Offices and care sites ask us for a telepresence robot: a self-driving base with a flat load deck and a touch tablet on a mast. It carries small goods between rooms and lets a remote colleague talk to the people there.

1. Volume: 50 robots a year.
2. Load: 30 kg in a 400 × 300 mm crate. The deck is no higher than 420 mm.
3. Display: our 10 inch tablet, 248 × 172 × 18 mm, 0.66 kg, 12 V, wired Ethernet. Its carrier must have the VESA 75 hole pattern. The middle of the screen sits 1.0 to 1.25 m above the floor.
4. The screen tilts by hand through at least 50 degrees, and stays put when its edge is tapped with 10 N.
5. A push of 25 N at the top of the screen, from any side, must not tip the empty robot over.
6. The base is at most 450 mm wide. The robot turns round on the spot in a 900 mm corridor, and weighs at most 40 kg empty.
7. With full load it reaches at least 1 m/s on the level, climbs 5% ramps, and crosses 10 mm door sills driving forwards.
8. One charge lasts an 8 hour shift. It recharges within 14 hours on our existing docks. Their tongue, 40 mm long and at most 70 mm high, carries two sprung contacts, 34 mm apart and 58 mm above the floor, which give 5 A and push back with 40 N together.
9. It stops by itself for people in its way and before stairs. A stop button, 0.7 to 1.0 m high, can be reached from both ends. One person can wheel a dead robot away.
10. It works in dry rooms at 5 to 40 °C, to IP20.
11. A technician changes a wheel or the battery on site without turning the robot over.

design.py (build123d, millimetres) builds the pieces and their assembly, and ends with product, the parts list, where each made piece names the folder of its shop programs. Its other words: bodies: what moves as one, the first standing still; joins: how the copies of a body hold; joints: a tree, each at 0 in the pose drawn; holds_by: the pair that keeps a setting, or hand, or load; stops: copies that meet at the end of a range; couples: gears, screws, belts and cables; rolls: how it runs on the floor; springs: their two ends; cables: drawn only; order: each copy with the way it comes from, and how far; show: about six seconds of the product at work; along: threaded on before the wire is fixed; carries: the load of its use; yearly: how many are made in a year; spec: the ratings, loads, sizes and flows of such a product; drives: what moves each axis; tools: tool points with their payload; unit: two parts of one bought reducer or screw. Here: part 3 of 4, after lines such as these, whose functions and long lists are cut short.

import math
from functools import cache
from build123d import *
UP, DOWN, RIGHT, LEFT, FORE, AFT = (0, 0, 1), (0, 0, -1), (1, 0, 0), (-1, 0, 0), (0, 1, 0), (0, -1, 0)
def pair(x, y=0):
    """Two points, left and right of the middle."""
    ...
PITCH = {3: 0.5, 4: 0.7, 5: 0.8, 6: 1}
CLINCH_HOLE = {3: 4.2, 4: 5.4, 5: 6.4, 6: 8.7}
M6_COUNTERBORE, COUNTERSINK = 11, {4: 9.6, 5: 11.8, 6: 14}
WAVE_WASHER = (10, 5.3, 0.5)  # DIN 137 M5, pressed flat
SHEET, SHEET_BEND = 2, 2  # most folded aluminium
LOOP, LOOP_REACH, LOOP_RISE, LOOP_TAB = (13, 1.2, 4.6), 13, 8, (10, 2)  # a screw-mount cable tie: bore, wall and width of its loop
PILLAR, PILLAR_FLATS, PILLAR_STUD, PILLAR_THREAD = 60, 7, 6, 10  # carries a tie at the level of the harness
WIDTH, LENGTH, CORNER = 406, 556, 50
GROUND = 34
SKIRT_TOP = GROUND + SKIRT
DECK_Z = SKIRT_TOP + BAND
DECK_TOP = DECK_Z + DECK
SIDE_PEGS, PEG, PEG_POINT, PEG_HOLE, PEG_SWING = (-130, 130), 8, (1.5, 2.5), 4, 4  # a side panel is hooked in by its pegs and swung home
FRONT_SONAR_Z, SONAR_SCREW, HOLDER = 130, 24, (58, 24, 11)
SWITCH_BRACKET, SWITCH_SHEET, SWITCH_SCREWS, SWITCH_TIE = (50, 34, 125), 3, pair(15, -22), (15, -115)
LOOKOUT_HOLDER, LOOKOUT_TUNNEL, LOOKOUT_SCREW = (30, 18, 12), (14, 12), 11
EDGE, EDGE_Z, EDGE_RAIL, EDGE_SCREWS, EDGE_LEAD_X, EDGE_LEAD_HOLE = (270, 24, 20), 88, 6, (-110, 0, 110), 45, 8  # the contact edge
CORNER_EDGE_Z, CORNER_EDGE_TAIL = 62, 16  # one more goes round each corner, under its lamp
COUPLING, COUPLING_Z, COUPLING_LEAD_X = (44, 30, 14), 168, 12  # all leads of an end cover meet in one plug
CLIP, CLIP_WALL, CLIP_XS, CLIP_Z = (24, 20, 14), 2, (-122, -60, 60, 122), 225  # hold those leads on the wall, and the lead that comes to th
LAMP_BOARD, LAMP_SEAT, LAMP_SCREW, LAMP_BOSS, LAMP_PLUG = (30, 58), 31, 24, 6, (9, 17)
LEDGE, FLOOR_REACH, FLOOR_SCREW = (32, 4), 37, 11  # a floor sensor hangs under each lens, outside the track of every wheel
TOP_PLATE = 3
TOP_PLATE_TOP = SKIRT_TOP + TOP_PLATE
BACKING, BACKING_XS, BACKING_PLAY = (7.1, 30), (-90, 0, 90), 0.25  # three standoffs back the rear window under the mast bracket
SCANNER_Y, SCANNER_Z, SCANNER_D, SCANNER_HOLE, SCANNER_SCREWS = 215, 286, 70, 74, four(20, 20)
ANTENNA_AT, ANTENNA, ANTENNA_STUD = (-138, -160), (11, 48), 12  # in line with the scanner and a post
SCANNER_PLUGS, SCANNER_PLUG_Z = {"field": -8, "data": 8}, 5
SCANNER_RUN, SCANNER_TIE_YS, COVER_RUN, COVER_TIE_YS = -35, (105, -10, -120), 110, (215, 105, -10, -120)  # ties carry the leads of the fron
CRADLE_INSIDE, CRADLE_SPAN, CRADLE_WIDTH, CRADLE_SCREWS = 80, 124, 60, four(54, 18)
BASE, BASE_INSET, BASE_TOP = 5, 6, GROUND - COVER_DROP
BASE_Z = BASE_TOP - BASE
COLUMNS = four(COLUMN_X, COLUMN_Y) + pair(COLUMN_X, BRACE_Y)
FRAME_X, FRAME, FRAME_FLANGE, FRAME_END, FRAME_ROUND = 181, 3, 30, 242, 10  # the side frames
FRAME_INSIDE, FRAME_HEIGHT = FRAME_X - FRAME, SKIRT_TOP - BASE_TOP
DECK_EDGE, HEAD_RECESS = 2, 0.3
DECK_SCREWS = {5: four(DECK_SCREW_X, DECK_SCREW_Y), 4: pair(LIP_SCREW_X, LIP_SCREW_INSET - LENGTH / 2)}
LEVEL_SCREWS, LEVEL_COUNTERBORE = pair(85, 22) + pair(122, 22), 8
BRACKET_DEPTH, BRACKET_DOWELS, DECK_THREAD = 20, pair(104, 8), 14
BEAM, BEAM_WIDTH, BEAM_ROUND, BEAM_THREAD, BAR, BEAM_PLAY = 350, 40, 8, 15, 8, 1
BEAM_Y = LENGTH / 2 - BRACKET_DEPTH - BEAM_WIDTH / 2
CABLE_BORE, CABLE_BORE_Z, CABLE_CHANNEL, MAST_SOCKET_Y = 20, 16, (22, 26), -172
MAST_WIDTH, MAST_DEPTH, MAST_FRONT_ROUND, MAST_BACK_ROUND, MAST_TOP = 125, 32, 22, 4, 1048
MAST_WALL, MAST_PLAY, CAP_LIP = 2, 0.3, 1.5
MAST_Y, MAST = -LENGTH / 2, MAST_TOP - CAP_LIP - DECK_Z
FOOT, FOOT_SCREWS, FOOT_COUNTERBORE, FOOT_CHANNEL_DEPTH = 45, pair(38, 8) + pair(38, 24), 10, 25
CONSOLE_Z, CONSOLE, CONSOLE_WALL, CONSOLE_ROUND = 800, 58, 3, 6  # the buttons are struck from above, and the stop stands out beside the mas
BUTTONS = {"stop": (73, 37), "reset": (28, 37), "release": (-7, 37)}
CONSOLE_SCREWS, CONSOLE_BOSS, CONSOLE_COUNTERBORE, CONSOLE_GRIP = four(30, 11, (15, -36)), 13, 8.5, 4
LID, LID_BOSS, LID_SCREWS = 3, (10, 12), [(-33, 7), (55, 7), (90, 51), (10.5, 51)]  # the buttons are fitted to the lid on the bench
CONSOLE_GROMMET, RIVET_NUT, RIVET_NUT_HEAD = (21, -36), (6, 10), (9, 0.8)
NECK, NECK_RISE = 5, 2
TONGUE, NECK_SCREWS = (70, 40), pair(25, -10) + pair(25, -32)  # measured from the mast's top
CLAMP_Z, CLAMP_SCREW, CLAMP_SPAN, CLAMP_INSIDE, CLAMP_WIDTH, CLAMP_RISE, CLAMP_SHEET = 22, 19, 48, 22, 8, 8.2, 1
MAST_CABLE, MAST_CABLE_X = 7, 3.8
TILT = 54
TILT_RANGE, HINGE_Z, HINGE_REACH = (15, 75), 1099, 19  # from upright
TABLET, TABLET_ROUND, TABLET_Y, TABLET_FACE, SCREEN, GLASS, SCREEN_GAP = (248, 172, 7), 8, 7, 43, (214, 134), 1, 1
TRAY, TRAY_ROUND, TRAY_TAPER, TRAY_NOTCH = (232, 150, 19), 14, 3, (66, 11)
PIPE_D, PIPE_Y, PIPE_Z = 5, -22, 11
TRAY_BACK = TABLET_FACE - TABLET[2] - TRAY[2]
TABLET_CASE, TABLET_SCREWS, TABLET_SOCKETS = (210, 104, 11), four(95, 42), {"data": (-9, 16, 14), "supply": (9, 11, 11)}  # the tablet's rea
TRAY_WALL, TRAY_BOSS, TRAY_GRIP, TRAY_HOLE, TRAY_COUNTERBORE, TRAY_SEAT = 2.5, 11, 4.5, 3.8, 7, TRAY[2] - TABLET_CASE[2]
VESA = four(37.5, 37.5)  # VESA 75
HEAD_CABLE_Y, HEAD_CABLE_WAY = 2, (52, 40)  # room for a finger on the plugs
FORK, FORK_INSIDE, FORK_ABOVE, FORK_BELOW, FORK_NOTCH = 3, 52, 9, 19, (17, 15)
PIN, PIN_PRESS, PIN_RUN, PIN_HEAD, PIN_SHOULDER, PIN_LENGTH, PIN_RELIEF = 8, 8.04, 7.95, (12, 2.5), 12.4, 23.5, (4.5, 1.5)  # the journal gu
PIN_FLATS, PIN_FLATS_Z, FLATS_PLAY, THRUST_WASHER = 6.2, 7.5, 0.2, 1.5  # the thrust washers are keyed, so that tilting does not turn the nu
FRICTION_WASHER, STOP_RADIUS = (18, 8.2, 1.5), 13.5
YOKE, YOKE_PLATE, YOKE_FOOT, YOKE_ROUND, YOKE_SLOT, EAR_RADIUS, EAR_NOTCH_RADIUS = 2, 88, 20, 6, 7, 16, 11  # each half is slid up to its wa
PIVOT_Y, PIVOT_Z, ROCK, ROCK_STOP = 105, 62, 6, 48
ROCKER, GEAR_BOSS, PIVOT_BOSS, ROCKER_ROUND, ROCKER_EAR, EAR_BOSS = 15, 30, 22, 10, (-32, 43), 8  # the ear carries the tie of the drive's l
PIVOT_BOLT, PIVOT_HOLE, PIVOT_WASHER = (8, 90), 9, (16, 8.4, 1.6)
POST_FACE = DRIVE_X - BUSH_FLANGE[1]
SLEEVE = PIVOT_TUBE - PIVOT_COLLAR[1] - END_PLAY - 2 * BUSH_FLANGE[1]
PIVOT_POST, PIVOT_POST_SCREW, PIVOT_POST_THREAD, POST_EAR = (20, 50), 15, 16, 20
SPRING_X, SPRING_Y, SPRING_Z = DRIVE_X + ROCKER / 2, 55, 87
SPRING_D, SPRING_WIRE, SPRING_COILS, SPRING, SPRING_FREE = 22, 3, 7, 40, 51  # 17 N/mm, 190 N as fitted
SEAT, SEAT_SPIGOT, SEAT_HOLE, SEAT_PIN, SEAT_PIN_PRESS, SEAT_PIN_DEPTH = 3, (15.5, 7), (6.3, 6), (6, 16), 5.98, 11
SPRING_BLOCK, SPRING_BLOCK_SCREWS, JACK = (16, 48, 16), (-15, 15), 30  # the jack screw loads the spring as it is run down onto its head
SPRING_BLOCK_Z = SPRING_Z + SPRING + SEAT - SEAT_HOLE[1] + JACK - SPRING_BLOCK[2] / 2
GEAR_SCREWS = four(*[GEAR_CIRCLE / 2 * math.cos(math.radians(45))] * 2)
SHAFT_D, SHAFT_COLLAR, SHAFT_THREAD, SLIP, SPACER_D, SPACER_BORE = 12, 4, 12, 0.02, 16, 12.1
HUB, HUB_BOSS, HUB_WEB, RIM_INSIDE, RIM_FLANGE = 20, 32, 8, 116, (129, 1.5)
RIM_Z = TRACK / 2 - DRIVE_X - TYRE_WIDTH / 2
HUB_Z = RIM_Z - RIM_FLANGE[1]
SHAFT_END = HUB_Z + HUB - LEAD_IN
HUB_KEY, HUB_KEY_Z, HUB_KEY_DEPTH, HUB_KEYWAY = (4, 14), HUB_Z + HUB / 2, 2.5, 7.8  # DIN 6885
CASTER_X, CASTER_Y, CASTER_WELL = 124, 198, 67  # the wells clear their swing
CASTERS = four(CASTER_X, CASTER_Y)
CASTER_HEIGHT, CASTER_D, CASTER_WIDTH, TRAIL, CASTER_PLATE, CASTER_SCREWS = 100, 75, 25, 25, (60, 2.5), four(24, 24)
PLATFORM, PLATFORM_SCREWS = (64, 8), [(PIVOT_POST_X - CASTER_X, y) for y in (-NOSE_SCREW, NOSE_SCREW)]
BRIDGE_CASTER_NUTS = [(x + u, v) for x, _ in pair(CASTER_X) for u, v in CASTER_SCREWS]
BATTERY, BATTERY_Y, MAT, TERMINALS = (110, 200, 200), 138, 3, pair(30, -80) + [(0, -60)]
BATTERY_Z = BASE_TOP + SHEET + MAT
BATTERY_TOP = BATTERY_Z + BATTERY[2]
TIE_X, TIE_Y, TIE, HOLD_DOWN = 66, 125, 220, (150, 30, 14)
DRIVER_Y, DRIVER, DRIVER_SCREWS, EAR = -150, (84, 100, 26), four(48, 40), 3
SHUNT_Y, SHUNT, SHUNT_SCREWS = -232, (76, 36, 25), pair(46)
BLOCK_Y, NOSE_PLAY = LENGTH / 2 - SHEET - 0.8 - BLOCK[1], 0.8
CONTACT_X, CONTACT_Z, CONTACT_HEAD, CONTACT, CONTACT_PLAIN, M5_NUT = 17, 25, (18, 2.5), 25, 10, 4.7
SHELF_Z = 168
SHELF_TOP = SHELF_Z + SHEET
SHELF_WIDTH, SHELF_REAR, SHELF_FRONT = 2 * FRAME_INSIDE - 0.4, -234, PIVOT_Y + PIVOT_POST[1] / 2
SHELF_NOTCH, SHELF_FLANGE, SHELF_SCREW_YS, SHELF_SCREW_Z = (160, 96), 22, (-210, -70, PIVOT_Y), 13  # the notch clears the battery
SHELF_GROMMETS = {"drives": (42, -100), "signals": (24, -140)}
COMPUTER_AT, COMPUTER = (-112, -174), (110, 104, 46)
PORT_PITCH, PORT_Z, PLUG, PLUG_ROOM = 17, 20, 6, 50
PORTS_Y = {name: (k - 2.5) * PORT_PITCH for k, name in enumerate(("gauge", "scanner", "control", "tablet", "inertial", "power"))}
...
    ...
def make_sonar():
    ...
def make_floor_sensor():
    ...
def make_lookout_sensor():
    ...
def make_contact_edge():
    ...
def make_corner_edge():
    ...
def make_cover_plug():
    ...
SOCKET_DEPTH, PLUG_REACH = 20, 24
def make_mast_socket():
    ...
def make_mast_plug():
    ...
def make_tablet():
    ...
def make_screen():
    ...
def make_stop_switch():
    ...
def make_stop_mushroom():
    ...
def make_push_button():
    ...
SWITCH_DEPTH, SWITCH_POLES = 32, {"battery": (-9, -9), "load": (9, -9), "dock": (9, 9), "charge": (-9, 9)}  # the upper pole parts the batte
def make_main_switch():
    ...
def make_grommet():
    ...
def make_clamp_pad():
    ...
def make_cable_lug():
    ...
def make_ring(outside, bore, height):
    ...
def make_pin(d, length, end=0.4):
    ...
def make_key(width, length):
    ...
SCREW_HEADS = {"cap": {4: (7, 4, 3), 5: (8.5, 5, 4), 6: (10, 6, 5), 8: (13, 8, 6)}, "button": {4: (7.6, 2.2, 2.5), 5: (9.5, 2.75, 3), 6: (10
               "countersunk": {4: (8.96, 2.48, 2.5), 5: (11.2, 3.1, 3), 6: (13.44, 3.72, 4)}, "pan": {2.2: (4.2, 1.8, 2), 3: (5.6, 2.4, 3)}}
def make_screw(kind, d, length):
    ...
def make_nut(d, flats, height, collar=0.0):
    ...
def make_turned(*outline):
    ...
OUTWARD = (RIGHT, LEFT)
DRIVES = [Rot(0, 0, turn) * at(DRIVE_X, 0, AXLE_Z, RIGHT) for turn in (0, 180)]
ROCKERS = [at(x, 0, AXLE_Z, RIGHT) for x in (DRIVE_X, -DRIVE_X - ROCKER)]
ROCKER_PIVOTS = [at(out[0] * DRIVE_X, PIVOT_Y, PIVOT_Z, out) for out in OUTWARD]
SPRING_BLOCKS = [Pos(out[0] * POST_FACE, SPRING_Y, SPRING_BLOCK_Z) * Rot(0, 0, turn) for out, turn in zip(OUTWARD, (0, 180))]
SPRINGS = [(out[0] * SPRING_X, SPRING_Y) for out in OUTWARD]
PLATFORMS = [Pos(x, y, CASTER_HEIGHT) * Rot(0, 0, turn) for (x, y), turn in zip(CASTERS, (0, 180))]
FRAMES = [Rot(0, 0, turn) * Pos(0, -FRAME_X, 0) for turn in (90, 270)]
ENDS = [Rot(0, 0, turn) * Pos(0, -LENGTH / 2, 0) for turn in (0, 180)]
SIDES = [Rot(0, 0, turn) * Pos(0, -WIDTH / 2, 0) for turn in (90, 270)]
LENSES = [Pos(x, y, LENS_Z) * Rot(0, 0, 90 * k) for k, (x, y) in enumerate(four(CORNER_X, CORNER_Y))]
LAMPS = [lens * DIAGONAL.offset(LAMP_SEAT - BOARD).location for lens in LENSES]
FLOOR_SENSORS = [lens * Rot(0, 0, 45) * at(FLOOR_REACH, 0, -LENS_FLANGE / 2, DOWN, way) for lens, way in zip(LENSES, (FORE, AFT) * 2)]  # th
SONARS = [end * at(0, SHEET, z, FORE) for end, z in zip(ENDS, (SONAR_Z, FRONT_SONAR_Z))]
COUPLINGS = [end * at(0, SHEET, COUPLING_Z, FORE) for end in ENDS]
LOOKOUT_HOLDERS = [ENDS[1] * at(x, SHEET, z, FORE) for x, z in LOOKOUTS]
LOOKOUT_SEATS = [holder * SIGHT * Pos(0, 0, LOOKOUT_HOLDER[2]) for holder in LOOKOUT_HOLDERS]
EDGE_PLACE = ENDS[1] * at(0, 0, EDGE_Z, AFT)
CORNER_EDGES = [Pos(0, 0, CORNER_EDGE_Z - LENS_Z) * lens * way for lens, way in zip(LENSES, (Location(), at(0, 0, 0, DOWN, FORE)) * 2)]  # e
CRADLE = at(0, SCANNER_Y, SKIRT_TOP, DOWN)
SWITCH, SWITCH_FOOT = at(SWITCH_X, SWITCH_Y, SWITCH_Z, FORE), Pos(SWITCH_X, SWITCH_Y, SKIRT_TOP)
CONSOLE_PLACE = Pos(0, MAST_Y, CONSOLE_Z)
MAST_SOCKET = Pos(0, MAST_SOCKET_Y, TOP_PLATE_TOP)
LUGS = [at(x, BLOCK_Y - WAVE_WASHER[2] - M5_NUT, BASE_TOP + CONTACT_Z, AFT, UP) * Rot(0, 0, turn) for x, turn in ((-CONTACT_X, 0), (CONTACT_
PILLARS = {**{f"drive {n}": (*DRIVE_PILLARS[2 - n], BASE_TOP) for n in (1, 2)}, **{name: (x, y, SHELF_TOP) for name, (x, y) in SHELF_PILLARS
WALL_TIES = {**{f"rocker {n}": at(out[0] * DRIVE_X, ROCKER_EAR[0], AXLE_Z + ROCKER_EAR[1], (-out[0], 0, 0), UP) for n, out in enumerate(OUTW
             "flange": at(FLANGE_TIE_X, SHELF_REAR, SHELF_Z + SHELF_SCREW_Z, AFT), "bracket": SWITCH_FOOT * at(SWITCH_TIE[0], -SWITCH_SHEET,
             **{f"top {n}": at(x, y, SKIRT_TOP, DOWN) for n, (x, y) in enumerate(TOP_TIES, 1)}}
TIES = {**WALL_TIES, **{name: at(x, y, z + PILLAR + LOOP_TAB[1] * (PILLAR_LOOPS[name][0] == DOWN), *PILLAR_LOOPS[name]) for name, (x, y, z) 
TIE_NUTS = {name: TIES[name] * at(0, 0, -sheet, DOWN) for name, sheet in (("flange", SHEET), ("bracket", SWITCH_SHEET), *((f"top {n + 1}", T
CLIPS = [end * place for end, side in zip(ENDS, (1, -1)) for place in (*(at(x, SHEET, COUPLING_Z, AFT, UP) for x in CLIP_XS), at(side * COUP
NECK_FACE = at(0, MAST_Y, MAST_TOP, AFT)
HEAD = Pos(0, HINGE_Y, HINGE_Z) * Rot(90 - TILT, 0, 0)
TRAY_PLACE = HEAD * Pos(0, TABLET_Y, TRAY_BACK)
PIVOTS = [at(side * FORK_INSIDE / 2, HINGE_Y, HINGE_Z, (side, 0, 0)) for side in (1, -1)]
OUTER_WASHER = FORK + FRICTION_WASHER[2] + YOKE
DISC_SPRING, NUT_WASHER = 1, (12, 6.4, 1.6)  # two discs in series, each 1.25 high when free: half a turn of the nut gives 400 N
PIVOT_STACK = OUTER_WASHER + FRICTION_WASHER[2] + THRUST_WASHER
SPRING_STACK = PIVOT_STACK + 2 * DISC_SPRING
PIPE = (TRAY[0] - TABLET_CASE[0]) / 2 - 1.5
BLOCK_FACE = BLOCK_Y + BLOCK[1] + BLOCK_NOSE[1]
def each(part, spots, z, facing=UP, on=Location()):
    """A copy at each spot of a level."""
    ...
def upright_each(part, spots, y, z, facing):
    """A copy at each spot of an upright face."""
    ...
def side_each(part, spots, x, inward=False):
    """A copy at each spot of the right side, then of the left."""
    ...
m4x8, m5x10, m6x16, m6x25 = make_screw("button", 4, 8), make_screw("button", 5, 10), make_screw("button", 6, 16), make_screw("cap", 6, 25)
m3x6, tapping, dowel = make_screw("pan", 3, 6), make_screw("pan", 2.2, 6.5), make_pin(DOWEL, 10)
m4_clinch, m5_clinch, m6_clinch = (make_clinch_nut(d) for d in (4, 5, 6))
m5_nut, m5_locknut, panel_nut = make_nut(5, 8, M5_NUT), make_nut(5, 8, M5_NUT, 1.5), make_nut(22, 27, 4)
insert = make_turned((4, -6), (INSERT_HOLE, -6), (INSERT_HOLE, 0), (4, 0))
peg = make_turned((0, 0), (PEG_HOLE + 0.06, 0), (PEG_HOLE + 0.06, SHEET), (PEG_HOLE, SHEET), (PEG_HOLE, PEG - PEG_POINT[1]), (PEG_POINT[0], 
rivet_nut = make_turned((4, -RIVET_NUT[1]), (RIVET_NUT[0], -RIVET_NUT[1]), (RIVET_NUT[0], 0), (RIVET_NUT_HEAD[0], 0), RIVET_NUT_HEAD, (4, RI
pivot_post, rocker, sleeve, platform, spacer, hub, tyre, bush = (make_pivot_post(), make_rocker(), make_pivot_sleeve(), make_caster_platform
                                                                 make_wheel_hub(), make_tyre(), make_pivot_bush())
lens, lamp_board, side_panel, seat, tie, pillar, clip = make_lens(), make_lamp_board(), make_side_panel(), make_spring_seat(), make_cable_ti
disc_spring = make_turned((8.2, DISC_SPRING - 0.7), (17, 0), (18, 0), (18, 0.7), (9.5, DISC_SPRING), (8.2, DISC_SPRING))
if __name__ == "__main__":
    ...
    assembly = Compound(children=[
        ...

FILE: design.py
        *side_each(make_screw("cap", *PIVOT_BOLT), [(PIVOT_Y, PIVOT_Z)], POST_FACE - PIVOT_POST[0] - PIVOT_WASHER[2], inward=True),  # Pivot bolt
        *side_each(make_pivot_tube(), [(PIVOT_Y, PIVOT_Z)], POST_FACE),  # Pivot tube
        *[washer for x in (POST_FACE - PIVOT_POST[0] - PIVOT_WASHER[2], FRAME_X) for washer in side_each(make_ring(*PIVOT_WASHER), [(PIVOT_Y, PIVOT_Z)], x)],  # Pivot washer
        *side_each(make_nut(8, 13, 6.8, 2.4), [(PIVOT_Y, PIVOT_Z)], FRAME_X + PIVOT_WASHER[2]),  # Pivot nut
        *[place * make_spring_block() for place in SPRING_BLOCKS],  # Spring block
        *side_each(make_screw("cap", 6, 30), [(SPRING_Y + y, SPRING_BLOCK_Z) for y in SPRING_BLOCK_SCREWS], POST_FACE - PIVOT_POST[0], inward=True),  # Spring block screw with thread lock
        *each(make_screw("cap", 6, JACK), SPRINGS, SPRING_BLOCK_Z + SPRING_BLOCK[2] / 2),  # Jack screw with thread lock
        *each(make_pin(*SEAT_PIN, 0.6), SPRINGS, SPRING_Z - SEAT - SEAT_PIN_DEPTH),  # Seat pin
        *[copy for z, way in ((SPRING_Z, UP), (SPRING_Z + SPRING, DOWN)) for copy in each(seat, SPRINGS, z, way)],  # Spring seat
        *each(make_rocker_spring(), SPRINGS, SPRING_Z),  # Rocker spring
        *[place * rocker for place in ROCKERS],  # Rocker
        *[pivot * sleeve for pivot in ROCKER_PIVOTS],  # Pivot sleeve
        *[pivot * end * bush for pivot in ROCKER_PIVOTS for end in (at(0, 0, 0, DOWN), at(0, 0, SLEEVE))],  # Pivot bush
        *[place * platform for place in PLATFORMS],  # Caster platform
        *[screw for place in PLATFORMS for screw in each(make_screw("countersunk", 6, 20), PLATFORM_SCREWS, (COUNTERSINK[6] - SCREW_HEADS["countersunk"][6][0]) / 2, DOWN, place)],  # Platform screw with thread lock
        *[drive * Pos(0, 0, SHAFT_COLLAR) * spacer for drive in DRIVES],  # Bearing spacer
        *[drive * at(SHAFT_D / 2 - HUB_KEY_DEPTH, 0, HUB_KEY_Z, RIGHT, UP) * make_key(*HUB_KEY) for drive in DRIVES],  # Hub key
        *[drive * hub for drive in DRIVES],  # Wheel hub
        *[drive * Pos(0, 0, RIM_Z) * tyre for drive in DRIVES],  # Tyre
        *[drive * Pos(0, 0, HUB_Z + HUB) * make_ring(18, 5.5, 2) for drive in DRIVES],  # Wheel washer
        *[drive * Pos(0, 0, HUB_Z + HUB + 2) * make_screw("cap", 5, 12) for drive in DRIVES],  # Wheel screw with thread lock
        *[drive * make_gearbox_case() for drive in DRIVES],  # Gearbox case
        *[drive * make_gearbox_output() for drive in DRIVES],  # Gearbox output
        *[drive * make_motor_stator() for drive in DRIVES],  # Motor stator
        *[drive * make_motor_rotor() for drive in DRIVES],  # Motor rotor
        *[drive * make_motor_brake() for drive in DRIVES],  # Motor brake
        *[drive * make_motor_encoder() for drive in DRIVES],  # Motor encoder

        *[screw for drive in DRIVES for screw in each(make_screw("cap", 4, 25), GEAR_SCREWS, ROCKER, on=drive)],  # Gearbox screw with thread lock
        FRAMES[0] * make_right_frame(),  # Right frame-1
        FRAMES[1] * make_left_frame(),  # Left frame-1
        *each(m6_clinch, FOOT_BOLTS, BASE_TOP + FRAME),  # Foot nut
        *each(m6_clinch, COLUMNS, SKIRT_TOP - FRAME, DOWN),  # Post nut
        Pos(0, -CASTER_Y, CASTER_HEIGHT) * make_caster_bridge(),  # Caster bridge-1
        *side_each(m5_clinch, FRAME_SCREWS[len(SHELF_SCREW_YS):], FRAME_INSIDE - FRAME, inward=True),  # Bridge nut
        *side_each(m5x10, FRAME_SCREWS, FRAME_X),  # Frame screw with thread lock
        *each(m5_clinch, shifted(BRIDGE_CASTER_NUTS, (0, -CASTER_Y)), CASTER_HEIGHT + FRAME),  # Caster nut
        *each(m5x10, [p for c in CASTERS for p in shifted(CASTER_SCREWS, c)], CASTER_HEIGHT - CASTER_PLATE[1], DOWN),  # Caster screw with thread lock
        *each(make_caster_plate(), CASTERS, 0),  # Caster plate
        *each(make_caster_fork(), CASTERS, 0),  # Caster fork
        *each(make_caster_wheel(), shifted(CASTERS, (0, -TRAIL)), CASTER_D / 2, RIGHT),  # Caster wheel
        Pos(0, DRIVER_Y, BASE_TOP) * make_motor_driver(),  # Motor driver-1
        Pos(0, SHUNT_Y, BASE_TOP) * eared_unit(SHUNT, SHUNT_SCREWS, [(0, 0)]),  # Shunt regulator-1
        *each(m4x8, DRIVER_SPOTS, BASE_TOP + EAR),  # Driver screw with thread lock
        Pos(0, BLOCK_Y, BASE_TOP) * make_charging_block(),  # Charging block-1
        *each(m4x8, BLOCK_SPOTS, BASE_TOP + EAR),  # Block screw
        *upright_each(make_charging_contact(), pair(CONTACT_X, CONTACT_Z), BLOCK_FACE, BASE_TOP, FORE),  # Charging contact
        *upright_each(make_ring(*WAVE_WASHER), pair(CONTACT_X, CONTACT_Z), BLOCK_Y, BASE_TOP, AFT),  # Contact washer
        *[lug * make_cable_lug() for lug in LUGS],  # Cable lug
        *[lug * Pos(0, 0, z) * m5_nut for z in (-M5_NUT, 1) for lug in LUGS],  # Contact nut
        Pos(0, BATTERY_Y, BASE_TOP) * make_battery_tray(),  # Battery tray-1
        *each(m4x8, BATTERY_SPOTS, BASE_TOP + SHEET),  # Tray screw with thread lock
        Pos(0, BATTERY_Y, BASE_TOP + SHEET) * make_battery_mat(),  # Battery mat-1
        Pos(0, BATTERY_Y, BATTERY_Z) * make_battery(),  # Battery-1
        Pos(0, TIE_Y, BATTERY_TOP) * make_battery_clamp(),  # Battery clamp-1
        *each(make_turned((0, -TIE), (4, -TIE), (5, 0.5 - TIE), (5, 0), (0, 0)), pair(TIE_X, TIE_Y), BASE_Z + TIE),  # Tie rod
        *each(m5_nut, pair(TIE_X, TIE_Y), BASE_TOP),  # Tie rod nut
        *each(m5_locknut, pair(TIE_X, TIE_Y), BATTERY_TOP + SHEET),  # Clamp nut
        Pos(0, 0, SHELF_Z) * make_shelf(),  # Shelf-1
        *each(m6x16, PIVOT_POST_SPOTS, SHELF_TOP),  # Shelf screw
        *side_each(m5_clinch, FRAME_SCREWS[:len(SHELF_SCREW_YS)], SHELF_WIDTH / 2 - SHEET, inward=True),  # Flange nut
        *each(m4_clinch, SHELF_NUTS, SHELF_Z, DOWN),  # Shelf nut
        *each(make_ring(CLINCH_HOLE[3], 3, STANDOFF), STANDOFFS, SHELF_Z),  # Standoff
        *each(make_grommet(), SHELF_GROMMETS.values(), SHELF_Z),  # Grommet
        Pos(*COMPUTER_AT, SHELF_TOP) * make_computer(),  # Computer-1
        *each(m4x8, shifted(VESA, COMPUTER_AT), SHELF_Z, DOWN),  # Computer screw with thread lock
        Pos(*RELAY_AT, SHELF_TOP) * eared_unit(RELAY, RELAY_SCREWS, RELAY_TERMINALS.values()),  # Safety relay-1
        Pos(*FUSE_AT, SHELF_TOP) * eared_unit(FUSE, UNIT_SCREWS, FUSE_TERMINALS.values()),  # Main fuse-1
        Pos(*INERTIAL_AT, SHELF_TOP) * eared_unit(INERTIAL, UNIT_SCREWS, [(0, 0)]),  # Inertial unit-1
        Pos(*RESERVE_AT, SHELF_TOP) * eared_unit(RESERVE, RESERVE_SCREWS, [(0, 0)]),  # Reserve battery-1
        *each(eared_unit(CONTACTOR, CONTACTOR_SCREWS, CONTACTOR_TERMINALS.values()), CONTACTORS_AT, SHELF_TOP),  # Contactor
        *each(m4x8, EAR_SCREWS, SHELF_TOP + EAR),  # Unit screw
        Pos(*FAN_AT, SHELF_TOP) * make_fan(),  # Fan-1
        *each(make_screw("button", 4, 20), shifted(FAN_SCREWS, FAN_AT), SHELF_TOP + FAN[1]),  # Fan screw
        Pos(*POWER_AT, BOARD_Z) * make_power_board(),  # Power board-1
        Pos(*CONTROL_AT, BOARD_Z) * make_control_board(),  # Control board-1
        *each(m3x6, STANDOFFS, BOARD_Z + BOARD),  # Board screw
        Pos(0, 0, SKIRT_TOP) * make_top_plate(),  # Top plate-1
        MAST_SOCKET * make_mast_socket(),  # Mast socket-1
        MAST_SOCKET * make_mast_plug(),  # Mast plug-1
        Pos(*ANTENNA_AT, TOP_PLATE_TOP) * make_antenna(),  # Antenna-1
        at(*ANTENNA_AT, SKIRT_TOP, DOWN) * make_nut(6, 10, 5.2),  # Antenna nut-1
        CRADLE * make_scanner_cradle(),  # Scanner cradle-1
        *each(m4_clinch, CRADLE_SCREWS, SHEET, on=CRADLE),  # Cradle nut
        *each(m4x8, CRADLE_SCREWS, -TOP_PLATE, DOWN, CRADLE),  # Cradle screw with thread lock
        Pos(0, SCANNER_Y, SCANNER_Z) * make_scanner(),  # Laser scanner-1
        *each(m3x6, shifted(SCANNER_SCREWS, (0, SCANNER_Y)), SCANNER_Z - SHEET, DOWN),  # Scanner screw
        *each(make_deck_post(), COLUMNS, TOP_PLATE_TOP),  # Deck post
        Pos(0, -BEAM_Y, DECK_Z) * make_mast_beam(),  # Mast beam-1
        Pos(0, BEAM_Y, DECK_Z) * Rot(0, 0, 180) * make_deck_bar(),  # Deck bar-1
        *each(make_screw("cap", 6, 55), COLUMNS, DECK_Z + BAR),  # Post screw
        ENDS[0] * Pos(0, 0, GROUND) * make_rear_cover(),  # Rear cover-1
        ENDS[1] * Pos(0, 0, GROUND) * make_front_cover(),  # Front cover-1
        *[side * Pos(0, 0, GROUND) * side_panel for side in SIDES],  # Side panel
        *each(peg, PEG_SPOTS, SKIRT_TOP - SHEET),  # Cover peg
        *each(m4_clinch, COVER_SCREWS, SKIRT_TOP - SHEET, DOWN),  # Cover nut
        *each(make_screw("button", 4, 10), COVER_SCREWS, TOP_PLATE_TOP),  # Cover screw
        *[place * lens for place in LENSES],  # Lens
        *[place * lamp_board for place in LAMPS],  # Lamp board
        *[lamp * at(0, y, 0, DOWN) * tapping for lamp in LAMPS for y in (-LAMP_SCREW, LAMP_SCREW)],  # Lamp screw
        *[place * make_sonar_holder() for place in SONARS],  # Sonar holder
        *[place * make_sonar() for place in SONARS],  # Ultrasonic sensor
        *[screw for place in SONARS for screw in each(tapping, pair(SONAR_SCREW), HOLDER[2] + BOARD, on=place)],  # Sonar screw
        *[place * make_floor_sensor() for place in FLOOR_SENSORS],  # Floor sensor
        *[screw for place in FLOOR_SENSORS for screw in each(tapping, pair(FLOOR_SCREW), 2.5, on=place)],  # Floor sensor screw
        *[place * make_lookout_holder() for place in LOOKOUT_HOLDERS],  # Lookout holder
        *[place * make_lookout_sensor() for place in LOOKOUT_SEATS],  # Lookout sensor
        *[screw for place in LOOKOUT_SEATS for screw in each(tapping, pair(LOOKOUT_SCREW), BOARD, on=place)],  # Lookout screw
        EDGE_PLACE * make_contact_edge(),  # Contact edge-1
        *each(m4x8, [(x, 0) for x in EDGE_SCREWS], -SHEET, DOWN, EDGE_PLACE),  # Edge screw
        *[place * make_corner_edge() for place in CORNER_EDGES],  # Corner edge
        *[place * make_cover_plug() for place in COUPLINGS],  # Cover plug
        SWITCH_FOOT * make_switch_bracket(),  # Switch bracket-1
        *each(m4_clinch, SWITCH_SCREWS, -SWITCH_SHEET, DOWN, SWITCH_FOOT),  # Switch bracket nut
        *each(m4x8, SWITCH_SCREWS, TOP_PLATE, on=SWITCH_FOOT),  # Switch bracket screw with thread lock
        *[place * clip for place in CLIPS],  # Cable clip
        *[Pos(*foot) * pillar for foot in PILLARS.values()],  # Pillar
        *[place * tie for place in TIES.values()],  # Cable tie
        *[place * Pos(0, 0, LOOP_TAB[1]) * m4x8 for place in (*WALL_TIES.values(), *(Pos(x, y, z + PILLAR) for x, y, z in PILLARS.values()))],  # Tie screw
        *[place * m4_clinch for place in TIE_NUTS.values()],  # Tie nut
        SWITCH * make_main_switch(),  # Main switch-1
        *[place * panel_nut for place in (SWITCH, MAST_SOCKET * at(0, 0, -TOP_PLATE, DOWN), *(CONSOLE_PLACE * at(x, y, -LID, DOWN) for x, y in BUTTONS.values()))],  # Panel nut
        ENDS[0] * Pos(0, 0, TOP_PLATE_TOP) * make_rear_window(),  # Rear window-1
        ENDS[1] * Pos(0, 0, TOP_PLATE_TOP) * make_scanner_window(),  # Scanner window-1
        *each(make_ring(BACKING[0], 4, BACKING[1]), BACKINGS, SKIRT_TOP),  # Window standoff
        Pos(0, 0, DECK_Z) * make_deck(),  # Deck-1
        *each(make_screw("countersunk", 5, 35), DECK_SCREWS[5], DECK_TOP - HEAD_RECESS),  # Long deck screw
        *each(make_screw("countersunk", 4, 16), DECK_SCREWS[4], DECK_TOP - HEAD_RECESS),  # Deck screw
        Pos(0, MAST_Y, DECK_Z) * make_mast_bracket(),  # Mast bracket-1
        *upright_each(dowel, BRACKET_DOWELS, MAST_Y + BRACKET_DEPTH - 5, DECK_Z, FORE),  # Bracket dowel
        *upright_each(m6x25, LEVEL_SCREWS, MAST_Y + LEVEL_COUNTERBORE, DECK_Z, AFT),  # Bracket screw
        Pos(0, MAST_Y, DECK_Z) * make_mast(),  # Mast-1
        Pos(0, MAST_Y + MAST_PLAY, DECK_Z) * make_mast_foot(),  # Mast foot-1
        *upright_each(m6x25, FOOT_SCREWS, MAST_Y + BRACKET_DEPTH - FOOT_COUNTERBORE, DECK_Z, FORE),  # Mast screw
        *upright_each(rivet_nut, CONSOLE_SCREWS, MAST_Y, CONSOLE_Z, FORE),  # Rivet nut
        *upright_each(make_grommet(), [CONSOLE_GROMMET], MAST_Y, CONSOLE_Z, AFT),  # Grommet
        CONSOLE_PLACE * make_button_console(),  # Button console-1
        *upright_each(make_screw("button", 4, 12), CONSOLE_SCREWS, MAST_Y + RIVET_NUT_HEAD[1] + CONSOLE_GRIP, CONSOLE_Z, FORE),  # Console screw
        CONSOLE_PLACE * make_console_lid(),  # Console lid-1
        *each(m4x8, LID_SCREWS, 0, on=CONSOLE_PLACE),  # Lid screw
        CONSOLE_PLACE * Pos(*BUTTONS["stop"]) * make_stop_switch(),  # Emergency stop switch-1
        CONSOLE_PLACE * Pos(*BUTTONS["stop"]) * make_stop_mushroom(),  # Emergency stop button-1
        CONSOLE_PLACE * Pos(*BUTTONS["reset"]) * make_push_button(),  # Reset button-1
        CONSOLE_PLACE * Pos(*BUTTONS["release"]) * make_push_button(),  # Brake release button-1
        Pos(0, MAST_Y, MAST_TOP) * make_mast_cap(),  # Mast cap-1
        *upright_each(insert, NECK_SCREWS, MAST_Y - MAST_WALL, MAST_TOP, FORE),  # Insert
        NECK_FACE * Pos(0, 0, -NECK) * make_neck_plate(),  # Neck plate-1
        *each(make_screw("button", 4, 12), NECK_SCREWS, -NECK, DOWN, NECK_FACE),  # Neck screw
        NECK_FACE * Pos(0, CLAMP_Z, 0) * make_cable_clamp(),  # Cable clamp-1
        NECK_FACE * Pos(0, CLAMP_Z, CLAMP_RISE) * make_clamp_pad(),  # Clamp pad-1
        *each(m3x6, CLAMP_SCREWS, CLAMP_SHEET, on=NECK_FACE),  # Clamp screw
        at(0, MAST_Y, HINGE_Z, AFT) * make_hinge_fork(),  # Hinge fork-1
        *each(m4x8, NECK_FORK_SCREWS, -NECK, DOWN, NECK_FACE),  # Fork screw with thread lock
        *[Pos(0, 0, -STOP_RADIUS) * pivot * Pos(0, 0, -2) * dowel for pivot in PIVOTS],  # Stop pin
        *[pivot * make_hinge_pin() for pivot in PIVOTS],  # Hinge pin
        *[pivot * Pos(0, 0, z) * make_friction_washer() for z in (FORK, OUTER_WASHER) for pivot in PIVOTS],  # Friction washer
        *[pivot * Pos(0, 0, z) * make_thrust_washer() for z in (PIVOT_STACK - THRUST_WASHER, SPRING_STACK) for pivot in PIVOTS],  # Thrust washer
        *[pivot * at(0, 0, z, way) * disc_spring for z, way in ((PIVOT_STACK, UP), (SPRING_STACK, DOWN)) for pivot in PIVOTS],  # Disc spring
        *[pivot * Pos(0, 0, SPRING_STACK + THRUST_WASHER) * make_ring(*NUT_WASHER) for pivot in PIVOTS],  # Hinge washer
        *[pivot * Pos(0, 0, SPRING_STACK + THRUST_WASHER + NUT_WASHER[2]) * make_nut(6, 10, 5.2, 1.8) for pivot in PIVOTS],  # Hinge nut
        HEAD * make_right_yoke(),  # Right yoke-1
        HEAD * make_left_yoke(),  # Left yoke-1
        TRAY_PLACE * make_tablet_tray(),  # Tablet tray-1
        *each(insert, VESA, 0, DOWN, TRAY_PLACE),  # Insert
        *each(insert, LID_SCREWS, -LID, on=CONSOLE_PLACE),  # Insert
        *each(m4x8, VESA, -YOKE, DOWN, TRAY_PLACE),  # Yoke screw
        TRAY_PLACE * at(1 - TRAY[0] / 2, PIPE_Y, PIPE_Z, RIGHT) * make_pin(PIPE_D, PIPE),  # Light pipe-1
        TRAY_PLACE * Pos(0, 0, TRAY[2]) * make_tablet(),  # Tablet-1
        TRAY_PLACE * Pos(0, 0, TRAY[2] + TABLET[2]) * make_screen(),  # Tablet screen-1
        *each(make_screw("pan", 3, 10), TABLET_SCREWS, TRAY_SEAT - TRAY_GRIP, DOWN, TRAY_PLACE),  # Tablet screw
    ])


# What the product is made of, how it moves and how it goes together

def copies(name, *numbers):
    return [f"{name}-{n}" for n in numbers]


def run(name, count, block=1):
    """The copies of the block-th lot of count."""
    return copies(name, *range((block - 1) * count + 1, block * count + 1))


def made(folder, material, finish, **more):
    return {"folder": folder, "material": material, "finish": finish, **more}


def bought(name, finish, material, grams, **more):
    return {"bought": name, "finish": finish, "material": material, "grams": grams, **more}


def threads(d, spots, start, end, male=False, pitch=None):
    return [{"male": male, "d": d, "pitch": pitch or PITCH[d], "from": [x, y, start], "to": [x, y, end]} for x, y in spots]


def put(names, way, travel, **more):
    return {"put": [names] if isinstance(names, str) else names, "from": list(way), "travel": travel, **more}


def spot(place, *local):
    return tuple((place * Pos(*local)).position)


def cable(d, colour, *corners, first="frame", last="frame"):
    """A cable along straight runs between the corners, with bends of 3.5 diameters' radius."""
    points = [Vector(c) for c in corners]
    ways = [(b - a).normalized() for a, b in zip(points, points[1:])]
    route = [(points[0], ways[0])]
    for corner, before, after in zip(points[1:], ways, ways[1:]):
        lead = 3.5 * d * math.tan(math.radians(before.get_angle(after)) / 2)
        route += [(corner - before * lead, before), (corner + after * lead, after)]
    route = [(p, way) for (p, way), (q, _) in zip(route, route[1:] + [(points[-1], 0)]) if (q - p).length > 1] + [(points[-1], ways[-1])]
    bodies = [first] + ["frame"] * (len(route) - 2) + [last]
    return {"d": d, "finish": f"{colour} rubber", "through": [[body, [round(v, 2) for v in p], [round(v, 3) for v in way]] for body, (p, way) in zip(bodies, route)]}


def over(start, height, end, *via):
    """Up from one terminal, along a level of the harness, and down to the other."""
    return start, *((x, y, height) for x, y in (start[:2], *via, end[:2])), end


def terminal(place, offset, z):
    return place[0] + offset[0], place[1] + offset[1], z


def power(name, pole=0.0):
    return terminal(POWER_AT, (POWER_PLUGS[name][0] + pole, POWER_PLUGS[name][1]), BOARD_Z + BOARD)


def control(name, pole=0.0):
    return terminal(CONTROL_AT, (CONTROL_PLUGS[name][0] + pole, CONTROL_PLUGS[name][1]), BOARD_Z + BOARD)


def relay(name):
    return terminal(RELAY_AT, RELAY_TERMINALS[name], SHELF_TOP + RELAY[2] + PLUG)


def contactor(n, name):
    return terminal(CONTACTORS_AT[n - 1], CONTACTOR_TERMINALS[name], SHELF_TOP + CONTACTOR[1] + PLUG)


def fuse(name):
    return terminal(FUSE_AT, FUSE_TERMINALS[name], SHELF_TOP + FUSE[2] + PLUG)


def driver(name):
    return terminal((0, DRIVER_Y), DRIVER_TERMINALS[name], BASE_TOP + DRIVER[2] + PLUG)


def grommet(name, offset, z):
    return terminal(SHELF_GROMMETS[name], offset, z)


def port(name, out=0.0):
    return terminal(COMPUTER_AT, (COMPUTER[0] / 2 + PLUG + out, PORTS_Y[name]), SHELF_TOP + PORT_Z)


def from_port(name, height, *rest):
    """Out of the computer's side by a plug's length, and up to a level of the harness."""
    return port(name), port(name, PLUG_ROOM), (*port(name, PLUG_ROOM)[:2], height), *rest


def down_to(end, height):
    return (*end[:2], height), end


def tied(name, x=0.0, y=0.0, z=0.0):
    """A point measured from the middle of a cable tie's loop."""
    return tuple(Vector(spot(TIES[name], LOOP_REACH, 0, LOOP_RISE)) + (x, y, z))


def main_switch(name, back=0.0):
    return spot(SWITCH, *SWITCH_POLES[name], -SWITCH_DEPTH - PLUG - back)


def beside_battery(x, z, end, sink=0):
    """From the switch's end through both ties beside the battery, in one place of the bundle, and down to a terminal."""
    last = tied("fuse", x, -22, z)
    return tied("switch", x, 24, z), last, *down_to(end, last[2] - sink)


def from_relay(name, height, y, z):
    """Up from the safety relay, and down through the tie over the fan in one place of the bundle."""
    return relay(name), (*relay(name)[:2], height), (*tied("relay", -50, y)[:2], height), tied("relay", -14, y, z), tied("relay", 14, y, z)


def from_scanner(name, x):
    start = SCANNER_PLUGS[name], SCANNER_Y - SCANNER_D / 2 - PLUG, SCANNER_Z + SCANNER_PLUG_Z
    return start, (start[0], start[1] - 16, start[2]), tied("top 1", x, 14)


def mast_socket(x, y):
    return spot(MAST_SOCKET, x, y, -SOCKET_DEPTH)


def button(name, x=0.0):
    return spot(CONSOLE_PLACE, BUTTONS[name][0] + x, BUTTONS[name][1], -15)


def down_the_mast(name):
    """From the tablet's socket through the clamp, the mast, the bracket and the beam to the mast's plug."""
    held, free, low, out = MAST_Y - MAST_CABLE / 2, MAST_Y - 23, DECK_Z + CABLE_BORE_Z - 2.5, TABLET_SOCKETS[name][0]
    socket, boot = (spot(HEAD, out, HEAD_CABLE_Y, TRAY_BACK + TRAY_SEAT - z) for z in (3, 18))
    x, turn = math.copysign(MAST_CABLE_X, out), socket[2] - (held - socket[1]) * math.tan(math.radians(TILT))
    return socket, boot, (x, held, turn), (x, held, MAST_TOP + 14), (x, free, MAST_TOP - 70), (x, free, low), (x, MAST_SOCKET_Y - PLUG_REACH, low)


def drive_leads(n, body):
    """Motor, encoder and brake leads are tied to the rocker's ear and to a pillar; the bow between the two gives with the rocker."""
    leads, side = [], OUTWARD[n - 1][0]
    for name, d, colour, out, up in (("motor", 6, "orange", -2.5, 0), ("encoder", 4, "grey", 2.5, -2.5), ("brake", 3.5, "black", 2.5, 2.5)):
        x, y, z = spot(DRIVES[n - 1], 0, DRIVE_PLUGS[name][0] + PLUG, DRIVE_PLUGS[name][1])
        ear, post = tied(f"rocker {n}", side * out, 0, up), tied(f"drive {n}", 0, -out, up)
        behind = [] if name == "motor" else [(x + side * 24, y + 9, ear[2])]
        way = (x, y, z), (x, y, ear[2]), *behind, (ear[0], y + 9 * bool(behind), ear[2]), (ear[0], post[1] - 14, ear[2]), (post[0] + side * 10, *post[1:])
        if name == "brake":
            rise = grommet("signals", (side * 3, 5), 140)
            rest = (post[0] - side * 12, *post[1:]), (side * 20, post[1] - 8, rise[2]), rise, (*rise[:2], 200 + 6 * n), *down_to(control(f"brake {n}"), 200 + 6 * n)
        else:
            end = (side * DRIVER_PLUGS_X[name], DRIVER_Y + DRIVER[1] / 2 + PLUG, BASE_TOP + DRIVER_PLUG_Z)
            rest = (end[0], *post[1:]), (end[0], post[1], end[2]), end
        leads.append(cable(d, colour, *way, *rest))
        for point in leads[-1]["through"][:2 * len(way) - 4]:
            point[0] = body
    return leads

def to_coupling(n, d, colour, level, *way):
    """From a part on an end cover, along the wall at a level and through its clips, into the cover's plug."""
    side, y, z = math.copysign(1, way[-1][0]), spot(COUPLINGS[n - 1], 0, 0, COUPLING[2] / 2)[1], COUPLING_Z + level
    along = [(side * (CLIP_XS[-1] + CLIP[1]), y, z)] if abs(way[-1][0]) > CLIP_XS[-1] else []
    return cable(d, colour, *way, (*way[-1][:2], z), *along, (side * COUPLING[0] / 2, y, z))


def corner_leads(k):
    """The leads of one corner's lamp, floor sensor and contact edge."""
    n = 2 if k < 3 else 1
    start, inside = (spot(CORNER_EDGES[k - 1], -CORNER_EDGE_TAIL / 2, CORNER - SHEET - depth, 0) for depth in (2, 16))
    y, z = spot(COUPLINGS[n - 1], 0, 0, COUPLING[2] / 2)[1], COUPLING_Z - 7.5
    return [to_coupling(n, 3, "red", 2.5, spot(LAMPS[k - 1], LAMP_PLUG[0], LAMP_PLUG[1] + 4, -2.5)),
            to_coupling(n, 3, "grey", -2.5, *(spot(FLOOR_SENSORS[k - 1], x, 0, 8) for x in (7, 20))),
            cable(3, "yellow", start, inside, (inside[0], y, z), (math.copysign(COUPLING[0] / 2, inside[0]), y, z))]


def sonar_lead(n):
    start, end = spot(SONARS[n - 1], 0, 0, HOLDER[2] + BOARD + PLUG), spot(COUPLINGS[n - 1], 0, 0, COUPLING[2])
    y = spot(SONARS[n - 1], 0, 0, 32)[1]
    return cable(3, "grey", start, (0, y, start[2]), (0, y, end[2]), end)


def service_loop(n, y, low):
    """From a cover's plug up through its clip, and in a loop to the next tie. The cover comes 120 off, and the loop is too short to hang down to a caster."""
    start, high = (COUPLING_LEAD_X, spot(COUPLINGS[n - 1], 0, 0, COUPLING[2] / 2)[1], COUPLING_Z + COUPLING[1] / 2), CLIP_Z + 28
    return start, (*start[:2], high), (64, y, high), (64, y, low), (COVER_RUN, y, low)


def of_ties(piece, names, among=TIES):
    return copies(piece, *(list(among).index(name) + 1 for name in names))


def tie_steps(way, *names):
    return put(of_ties("Cable tie", names), way, 10), put(of_ties("Tie screw", names), way, 15)


def pillar_steps(*names):
    return put(of_ties("Pillar", names, PILLARS), UP, 15), *tie_steps(UP, *names)


def drive_unit(n, out):
    """The steps that build one post with its caster and one rocker with its drive on the bench, and hang the rocker on the post; out points to its wheel.
    The rocker goes on hanging, with its spring free, and the jack screw then loads the spring."""
    inward, keyed = (-out[0], 0, 0), (0, out[0], 0)
    one = lambda name: f"{name}-{n}"
    return [{"group": f"post {n}", "steps": [
                {"put": [one("Pivot post")]}, put(one("Rocker stop pin"), out, 25), put(one("Buffer"), out, 20), put(one("Spring block"), out, 20), put(run("Spring block screw with thread lock", 2, n), inward, 35),
                put(one("Caster platform"), DOWN, 20), put(run("Platform screw with thread lock", 2, n), DOWN, 25), *caster_steps(n), put(one("Pivot washer"), inward, 10), put(one("Pivot bolt"), inward, 95)]},
            put(f"@post {n}", UP, 40), put(copies("Base screw", 3 - n, 5 - n), DOWN, 25),
            {"group": f"wheel {n}", "steps": [{"put": [one("Wheel hub")]}, put(one("Tyre"), out, 40)]},
            {"group": f"drive {n}", "steps": [
                {"put": [one("Rocker")]}, put(one("Pivot sleeve"), out, 20), put(f"Pivot bush-{2 * n - 1}", inward, 20), put(f"Pivot bush-{2 * n}", out, 20), put(one("Seat pin"), UP, 20),
                *tie_steps(inward, f"rocker {n}"), put([one(name) for name in GEARMOTOR_PARTS], inward, 50), put(run("Gearbox screw with thread lock", 4, n), out, 40),
                put(one("Bearing spacer"), out, 40), put(one("Hub key"), keyed, 15), put(f"@wheel {n}", out, 45), put(one("Wheel washer"), out, 20), put(one("Wheel screw with thread lock"), out, 20),
                put(one("Pivot tube"), out, 60), put(one("Spring seat"), UP, 20), put(one("Rocker spring"), UP, 20), put(f"Spring seat-{n + 2}", UP, 20)]},
            put(f"@drive {n}", out, 220), put(one("Jack screw with thread lock"), UP, 35)]


def caster_steps(n):
    return put([f"Caster {part}-{n}" for part in ("plate", "fork", "wheel")], DOWN, 50), put(run("Caster screw with thread lock", 4, n), DOWN, 110)


def on_side(name, spots, out):
    return [f"{name}-{k}" for k, (x, _) in enumerate(spots, 1) if x * out[0] > 0]


def side_frame(n, frame, out):
    return [{"group": f"frame {n}", "steps": [{"put": [frame]}, put(on_side("Foot nut", FOOT_BOLTS, out), UP, 10), put(on_side("Post nut", COLUMNS, out), DOWN, 10)]},
            put(f"@frame {n}", out, 60), put(on_side("Base screw", [(0, 0)] * len(PIVOT_POST_SPOTS) + FOOT_BOLTS, out), DOWN, 25),
            put(f"Pivot washer-{n + 2}", out, 20), put(f"Pivot nut-{n}", out, 25)]


def side_unit(n, out):
    """A side panel is hooked into the top plate by its pegs, and its lip is swung in onto the base plate."""
    swing = {"at": [out[0] * WIDTH / 2, 0, SKIRT_TOP], "axis": [0, -out[0], 0], "angle": PEG_SWING}
    return [{"group": f"side {n}", "steps": [{"put": [f"Side panel-{n}"]}, put(run("Cover peg", 2, n), DOWN, 15), put(f"Cover nut-{7 - n}", DOWN, 10)]},
            {"put": [f"@side {n}"], "turn": swing, "path": [[0, 0, -PEG], [120 * v for v in out]]}, put(f"Cover screw-{7 - n}", UP, 60)]


def end_unit(n, cover, inward, corners, *more):
    """An end cover gets its lamps and sensors on the bench, wired to its plug; it is plugged in, and slid home on the base plate."""
    steps = [{"put": [cover]}, put(copies("Cover nut", *corners), DOWN, 10)]
    for k in corners:
        way = tuple(-v for v in Plane(LAMPS[k - 1]).z_dir)
        steps += [{"group": f"corner {k}", "steps": [{"put": [f"Lens-{k}"]}, put(f"Floor sensor-{k}", DOWN, 20), put(run("Floor sensor screw", 2, k), DOWN, 20),
                                                     put(f"Lamp board-{k}", way, 40), put(run("Lamp screw", 2, k), way, 20)]}, put(f"@corner {k}", way, 60), put(f"Corner edge-{k}", (0, -inward[1], 0), 20)]
    steps += [put(f"Sonar holder-{n}", inward, 30), put(f"Ultrasonic sensor-{n}", inward, 30), put(run("Sonar screw", 2, n), inward, 20), put(f"Cover plug-{n}", inward, 20),
              put(run("Cable clip", len(CLIPS) // 2, n), inward, 20), *more]
    return [{"group": f"end {n}", "steps": steps}, put(f"@end {n}", (0, -inward[1], 0), 120), put(copies("Cover screw", *corners), UP, 60)]


WHITE, ALUMINIUM, SHEET_ALUMINIUM, STEEL = "white paint", "aluminium 6061-T6", "aluminium 5052-H32", "mild steel S235"
GEARMOTOR = "planetary gear motor 20:1, keyed shaft 12 x 36 on two ball bearings for 600 N across, brushless motor 24 V 100 W 3000 rpm, with spring-applied brake 0.4 N m 24 V 6 W and 1000 line encoder"
GEARMOTOR_PARTS = ("Gearbox case", "Gearbox output", "Motor stator", "Motor rotor", "Motor brake", "Motor encoder")
CASTER = "swivel castor 75 mm, plate 60 x 60, holes 48 x 48, ball race, polyurethane wheel, 60 kg"
TOUCH_TABLET = "10 inch touch panel tablet 12 V 10 W, 18 deep over its rear case, with RJ45 and DC sockets, camera, microphone and speaker"
STOP_BUTTON = "emergency stop button 22 mm, latching, two break contacts, 15 mm deep"
STANDARD_PARTS = {
    "ISO7380 M4x8": ("Driver screw with thread lock", "Block screw", "Tray screw with thread lock", "Computer screw with thread lock", "Unit screw", "Cradle screw with thread lock",
                     "Switch bracket screw with thread lock", "Fork screw with thread lock", "Yoke screw", "Edge screw", "Tie screw", "Lid screw"),
    "ISO7380 M4x10": ("Cover screw",), "ISO7380 M4x12": ("Neck screw", "Console screw"), "ISO7380 M4x20": ("Fan screw",), "ISO7380 M5x10": ("Caster screw with thread lock", "Frame screw with thread lock"),
    "ISO7380 M6x16": ("Base screw", "Shelf screw"), "ISO4762 M4x25": ("Gearbox screw with thread lock",), "ISO4762 M5x12": ("Wheel screw with thread lock",), "ISO4762 M6x55": ("Post screw",),
    "ISO4762 M6x30": ("Spring block screw with thread lock", "Jack screw with thread lock"), "ISO4762 M8x90": ("Pivot bolt",), "ISO7089 M6": ("Hinge washer",),
    "ISO10642 M4x16": ("Deck screw",), "ISO10642 M5x35": ("Long deck screw",), "ISO10642 M6x20": ("Platform screw with thread lock",), "ISO7045 M3x6": ("Board screw", "Scanner screw", "Clamp screw"),
    "ISO7045 M3x10": ("Tablet screw",), "TAPPING 2.2x6.5": ("Lamp screw", "Sonar screw", "Floor sensor screw", "Lookout screw"), "ISO4032 M5": ("Contact nut", "Tie rod nut"), "ISO4032 M6": ("Antenna nut",),
    "ISO7040 M5": ("Clamp nut",), "ISO7040 M6": ("Hinge nut",), "ISO7040 M8": ("Pivot nut",), "ISO7089 M8": ("Pivot washer",), "DIN137 M5": ("Contact washer",),
    "CLINCH M4": ("Shelf nut", "Cradle nut", "Switch bracket nut", "Cover nut", "Tie nut"), "CLINCH M5": ("Caster nut", "Bridge nut", "Flange nut"), "CLINCH M6": ("Foot nut", "Post nut"),
    "STANDOFF M3x10": ("Standoff",), "STANDOFF M4x30": ("Window standoff",), "INSERT M4x6": ("Insert",), "ROD M5x220": ("Tie rod",),
    "ISO2338 4x10": ("Frame dowel", "Bracket dowel", "Stop pin"), "ISO2338 6x16": ("Seat pin",), "ISO2338 8x35": ("Rocker stop pin",)}
HANDS = {1: "right", 2: "left"}
CASTER_NUMBERS, SIDE_FRAMES = (1, 2, 3, 4), {"Right frame-1": RIGHT, "Left frame-1": LEFT}
WINDOWS, TOP_TIE_NAMES = ["Rear window-1", "Scanner window-1"], [name for name in TIES if name.startswith("top")]
FACING = tuple(Plane(HEAD).z_dir)
BEHIND = tuple(-v for v in FACING)
BATTERY_PLUS, BATTERY_MINUS, BATTERY_GAUGE = (terminal((0, BATTERY_Y), p, BATTERY_TOP + PLUG) for p in TERMINALS)
LOOKOUT_BACK = tuple(Plane(LOOKOUT_SEATS[0]).z_dir)
TOP_RUN, LOW_RUN = tied("top 1")[2], tied("left")[2]
STOP_LEAD_Y, STOP_LEAD_Z, CONSOLE_RUN = MAST_Y - 12, DECK_Z + CABLE_BORE_Z + 4.5, CONSOLE_Z + CONSOLE_GROMMET[1]

product = {
    "name": "Guided mobile robot with load deck and tablet mast",
    "yearly": 50,
    "pieces": {
        "Base plate": made("base_plate", ALUMINIUM, "aluminium", threads=threads(5, BASE_THREADS[5], BASE, 0)),
        "Right frame": made("right_frame", SHEET_ALUMINIUM, "aluminium"),
        "Left frame": made("left_frame", SHEET_ALUMINIUM, "aluminium"),
        "Caster bridge": made("caster_bridge", SHEET_ALUMINIUM, "aluminium"),
        "Shelf": made("shelf", SHEET_ALUMINIUM, "aluminium"),
        "Top plate": made("top_plate", SHEET_ALUMINIUM, "black paint"),
        "Deck post": made("deck_post", "free-cutting steel 11SMnPb30", "blackened steel"),
        "Mast beam": made("mast_beam", ALUMINIUM, "aluminium"),
        "Deck bar": made("deck_bar", ALUMINIUM, "aluminium"),
        "Deck": made("deck", "ABS", "white plastic"),
        "Rear cover": made("rear_cover", SHEET_ALUMINIUM, WHITE),
        "Front cover": made("front_cover", SHEET_ALUMINIUM, WHITE),
        "Side panel": made("side_panel", SHEET_ALUMINIUM, WHITE),
        "Scanner window": made("scanner_window", "acrylic", "#060606 plastic"),  # black to the eye, clear to the scanner's infrared
        "Rear window": made("rear_window", "acrylic", "#060606 plastic"),
        "Lens": made("lens", "PETG", "#c98a06 plastic"),
        "Sonar holder": made("sonar_holder", "PA12", "dark grey plastic"),
        "Lookout holder": made("lookout_holder", "PA12", "dark grey plastic"),
        "Scanner cradle": made("scanner_cradle", SHEET_ALUMINIUM, "aluminium"),
        "Switch bracket": made("switch_bracket", SHEET_ALUMINIUM, "aluminium"),
        "Pivot post": made("pivot_post", ALUMINIUM, "aluminium"),
        "Rocker": made("rocker", ALUMINIUM, "aluminium"),
        "Pivot sleeve": made("pivot_sleeve", "free-cutting steel 11SMnPb30", "blackened steel"),
        "Pivot tube": made("pivot_tube", "free-cutting steel 11SMnPb30", "blackened steel"),
        "Rocker spring": made("rocker_spring", "spring steel", "blackened steel"),
        "Spring seat": made("spring_seat", "free-cutting steel 11SMnPb30", "blackened steel"),
        "Spring block": made("spring_block", ALUMINIUM, "aluminium"),
        "Bearing spacer": made("bearing_spacer", "free-cutting steel 11SMnPb30", "blackened steel"),
        "Wheel hub": made("wheel_hub", ALUMINIUM, "aluminium"),
        "Caster platform": made("caster_platform", ALUMINIUM, "aluminium"),
        "Battery tray": made("battery_tray", SHEET_ALUMINIUM, "aluminium"),
        "Battery mat": made("battery_mat", "rubber EPDM", "black rubber"),
        "Battery clamp": made("battery_clamp", SHEET_ALUMINIUM, "aluminium"),
        "Charging block": made("charging_block", "PA12", "dark grey plastic"),
        "Charging contact": made("charging_contact", "brass C360", "nickel", threads=threads(5, [(0, 0)], -CONTACT_PLAIN, -CONTACT, male=True)),
        "Mast": made("mast", "aluminium 6063-T6", WHITE),
        "Mast bracket": made("mast_bracket", ALUMINIUM, WHITE),
        "Mast foot": made("mast_foot", ALUMINIUM, "aluminium"),
        "Mast cap": made("mast_cap", "PA12", "white plastic"),
        "Button console": made("button_console", "PA12", "white plastic"),
        "Console lid": made("console_lid", SHEET_ALUMINIUM, WHITE),
        "Neck plate": made("neck_plate", SHEET_ALUMINIUM, WHITE),
        "Cable clamp": made("cable_clamp", "stainless steel 304", "stainless steel"),
        "Hinge fork": made("hinge_fork", STEEL, WHITE),
        "Right yoke": made("right_yoke", STEEL, WHITE),
        "Left yoke": made("left_yoke", STEEL, WHITE),
        "Hinge pin": made("hinge_pin", "stainless steel 303", "stainless steel", threads=threads(6, [(0, 0)], PIN_SHOULDER + PIN_RELIEF[1], PIN_LENGTH, male=True)),
        "Thrust washer": made("thrust_washer", "stainless steel 304", "stainless steel"),
        "Friction washer": made("friction_washer", "acetal (POM)", "white plastic"),
        "Tablet tray": made("tablet_tray", "PA12", "white plastic"),
        "Power board": made("power_board", "FR4", "green plastic"),
        "Control board": made("control_board", "FR4", "green plastic"),
        "Lamp board": made("lamp_board", "FR4", "white plastic"),
        "Gearbox case": bought(GEARMOTOR, "steel", "steel", 430, threads=threads(4, GEAR_SCREWS, 0, -13)),
        "Gearbox output": bought(GEARMOTOR, "steel", "steel", 260, threads=threads(5, [(0, 0)], SHAFT_END, SHAFT_END - SHAFT_THREAD)),
        "Motor stator": bought(GEARMOTOR, "black paint", "steel", 480),
        "Motor rotor": bought(GEARMOTOR, "steel", "steel", 230),
        "Motor brake": bought(GEARMOTOR, "zinc steel", "steel", 190),
        "Motor encoder": bought(GEARMOTOR, "black plastic", "PC", 20),
        "Tyre": bought("polyurethane tyre 150 x 32, bore 126, 90 Shore A", "dark grey rubber", "rubber", 195),
        "Pivot bush": bought("flanged polymer plain bearing 16 E10 x 18 x 12", "dark grey plastic", "acetal (POM)", 1.3),
        "Buffer": bought("polyurethane sleeve 8 x 12 x 16, 90 Shore A", "black rubber", "rubber", 1.2),
        "Hub key": bought("parallel key DIN 6885 A 4 x 4 x 14", "steel", "steel C45", 2),
        "Wheel washer": bought("washer DIN 440 5.5 x 18 x 2", "zinc steel", "steel", 4),
        "Caster plate": bought(CASTER, "zinc steel", "steel", 130),
        "Caster fork": bought(CASTER, "zinc steel", "steel", 140),
        "Caster wheel": bought(CASTER, "grey rubber", "rubber", 110),
        "Battery": bought("LiFePO4 battery pack 25.6 V 32 Ah with protection board (BMS), thermistor and USB charge gauge", "#23456e plastic", "ABS", 7000),
        "Reserve battery": bought("back-up battery module 24 V 0.3 Ah, NiMH, with its own charger and fuse", "dark grey plastic", "ABS", 190),
        "Motor driver": bought("dual brushless motor driver 18 to 36 V 2 x 15 A with soft start, enable input, encoder inputs and outputs, and plug-in terminals", "#33383d paint", "aluminium", 380),
        "Shunt regulator": bought("shunt regulator set to 30.5 V, with braking resistor for 300 J", "#33383d paint", "aluminium", 140),
        "Computer": bought("fanless computer 9 to 36 V 25 W with Wi-Fi", "#3b3f45 paint", "aluminium", 750, threads=threads(4, VESA, 0, 8)),
        "Safety relay": bought("configurable two-channel safety relay 24 V 3 W with monitored manual reset, scanner inputs and speed monitor", "yellow plastic", "PA6", 280),
        "Contactor": bought("DC contactor 50 A with mirror contact, coil 24 V 2 W with suppressor", "black plastic", "PA6", 130),
        "Main fuse": bought("fuse holder with 30 A 58 V fuse", "black plastic", "PA6", 35),
        "Main switch": bought("two-pole rotary battery switch 48 V 50 A, bush M22 with locating lug", "black plastic", "PA6", 85, threads=threads(22, [(0, 0)], 0, 6, True, 1)),
        "Panel nut": bought("panel nut M22 x 1", "black plastic", "PA6", 3, threads=threads(22, [(0, 0)], 0, 4, pitch=1)),
        "Emergency stop switch": bought(STOP_BUTTON, "yellow plastic", "PA6", 25, threads=threads(22, [(0, 0)], -LID, -9, True, 1)),
        "Emergency stop button": bought(STOP_BUTTON, "red plastic", "PA6", 10),
        "Reset button": bought("push button 22 mm, momentary, one make contact, 15 mm deep", "blue plastic", "PA6", 15, threads=threads(22, [(0, 0)], -LID, -9, True, 1)),
        "Brake release button": bought("push button 22 mm, momentary, one make contact 2 A, 15 mm deep", "black plastic", "PA6", 15, threads=threads(22, [(0, 0)], -LID, -9, True, 1)),
        "Contact edge": bought("safety contact edge 270 x 24 x 20 on its rail, two break contacts", "black rubber", "rubber", 150, threads=threads(4, [(x, 0) for x in EDGE_SCREWS], 0, EDGE_RAIL)),
        "Corner edge": bought("safety contact edge 24 x 20 moulded round a 50 mm corner, self-adhesive, two break contacts", "black rubber", "rubber", 70),
        "Fan": bought("fan 60 x 60 x 15, 24 V 1.5 W", "black plastic", "PBT-GF30", 45),
        "Inertial unit": bought("inertial measurement unit, USB, 5 V 0.2 W", "red paint", "aluminium", 25),
        "Laser scanner": bought("360 degree laser scanner (lidar) with field monitoring, switched fields and two outputs, USB, 24 V 3 W, 18 m", "black plastic", "PC", 190, threads=threads(3, SCANNER_SCREWS, 0, 6)),
        "Antenna": bought("Wi-Fi stub antenna 2.4 and 5 GHz, stud M6, with coaxial lead", "black plastic", "ABS", 12, threads=threads(6, [(0, 0)], 0, -ANTENNA_STUD, male=True)),
        "Ultrasonic sensor": bought("ultrasonic range sensor, sender and receiver, I2C, 5 V", "#2a1812 plastic", "aluminium", 12),
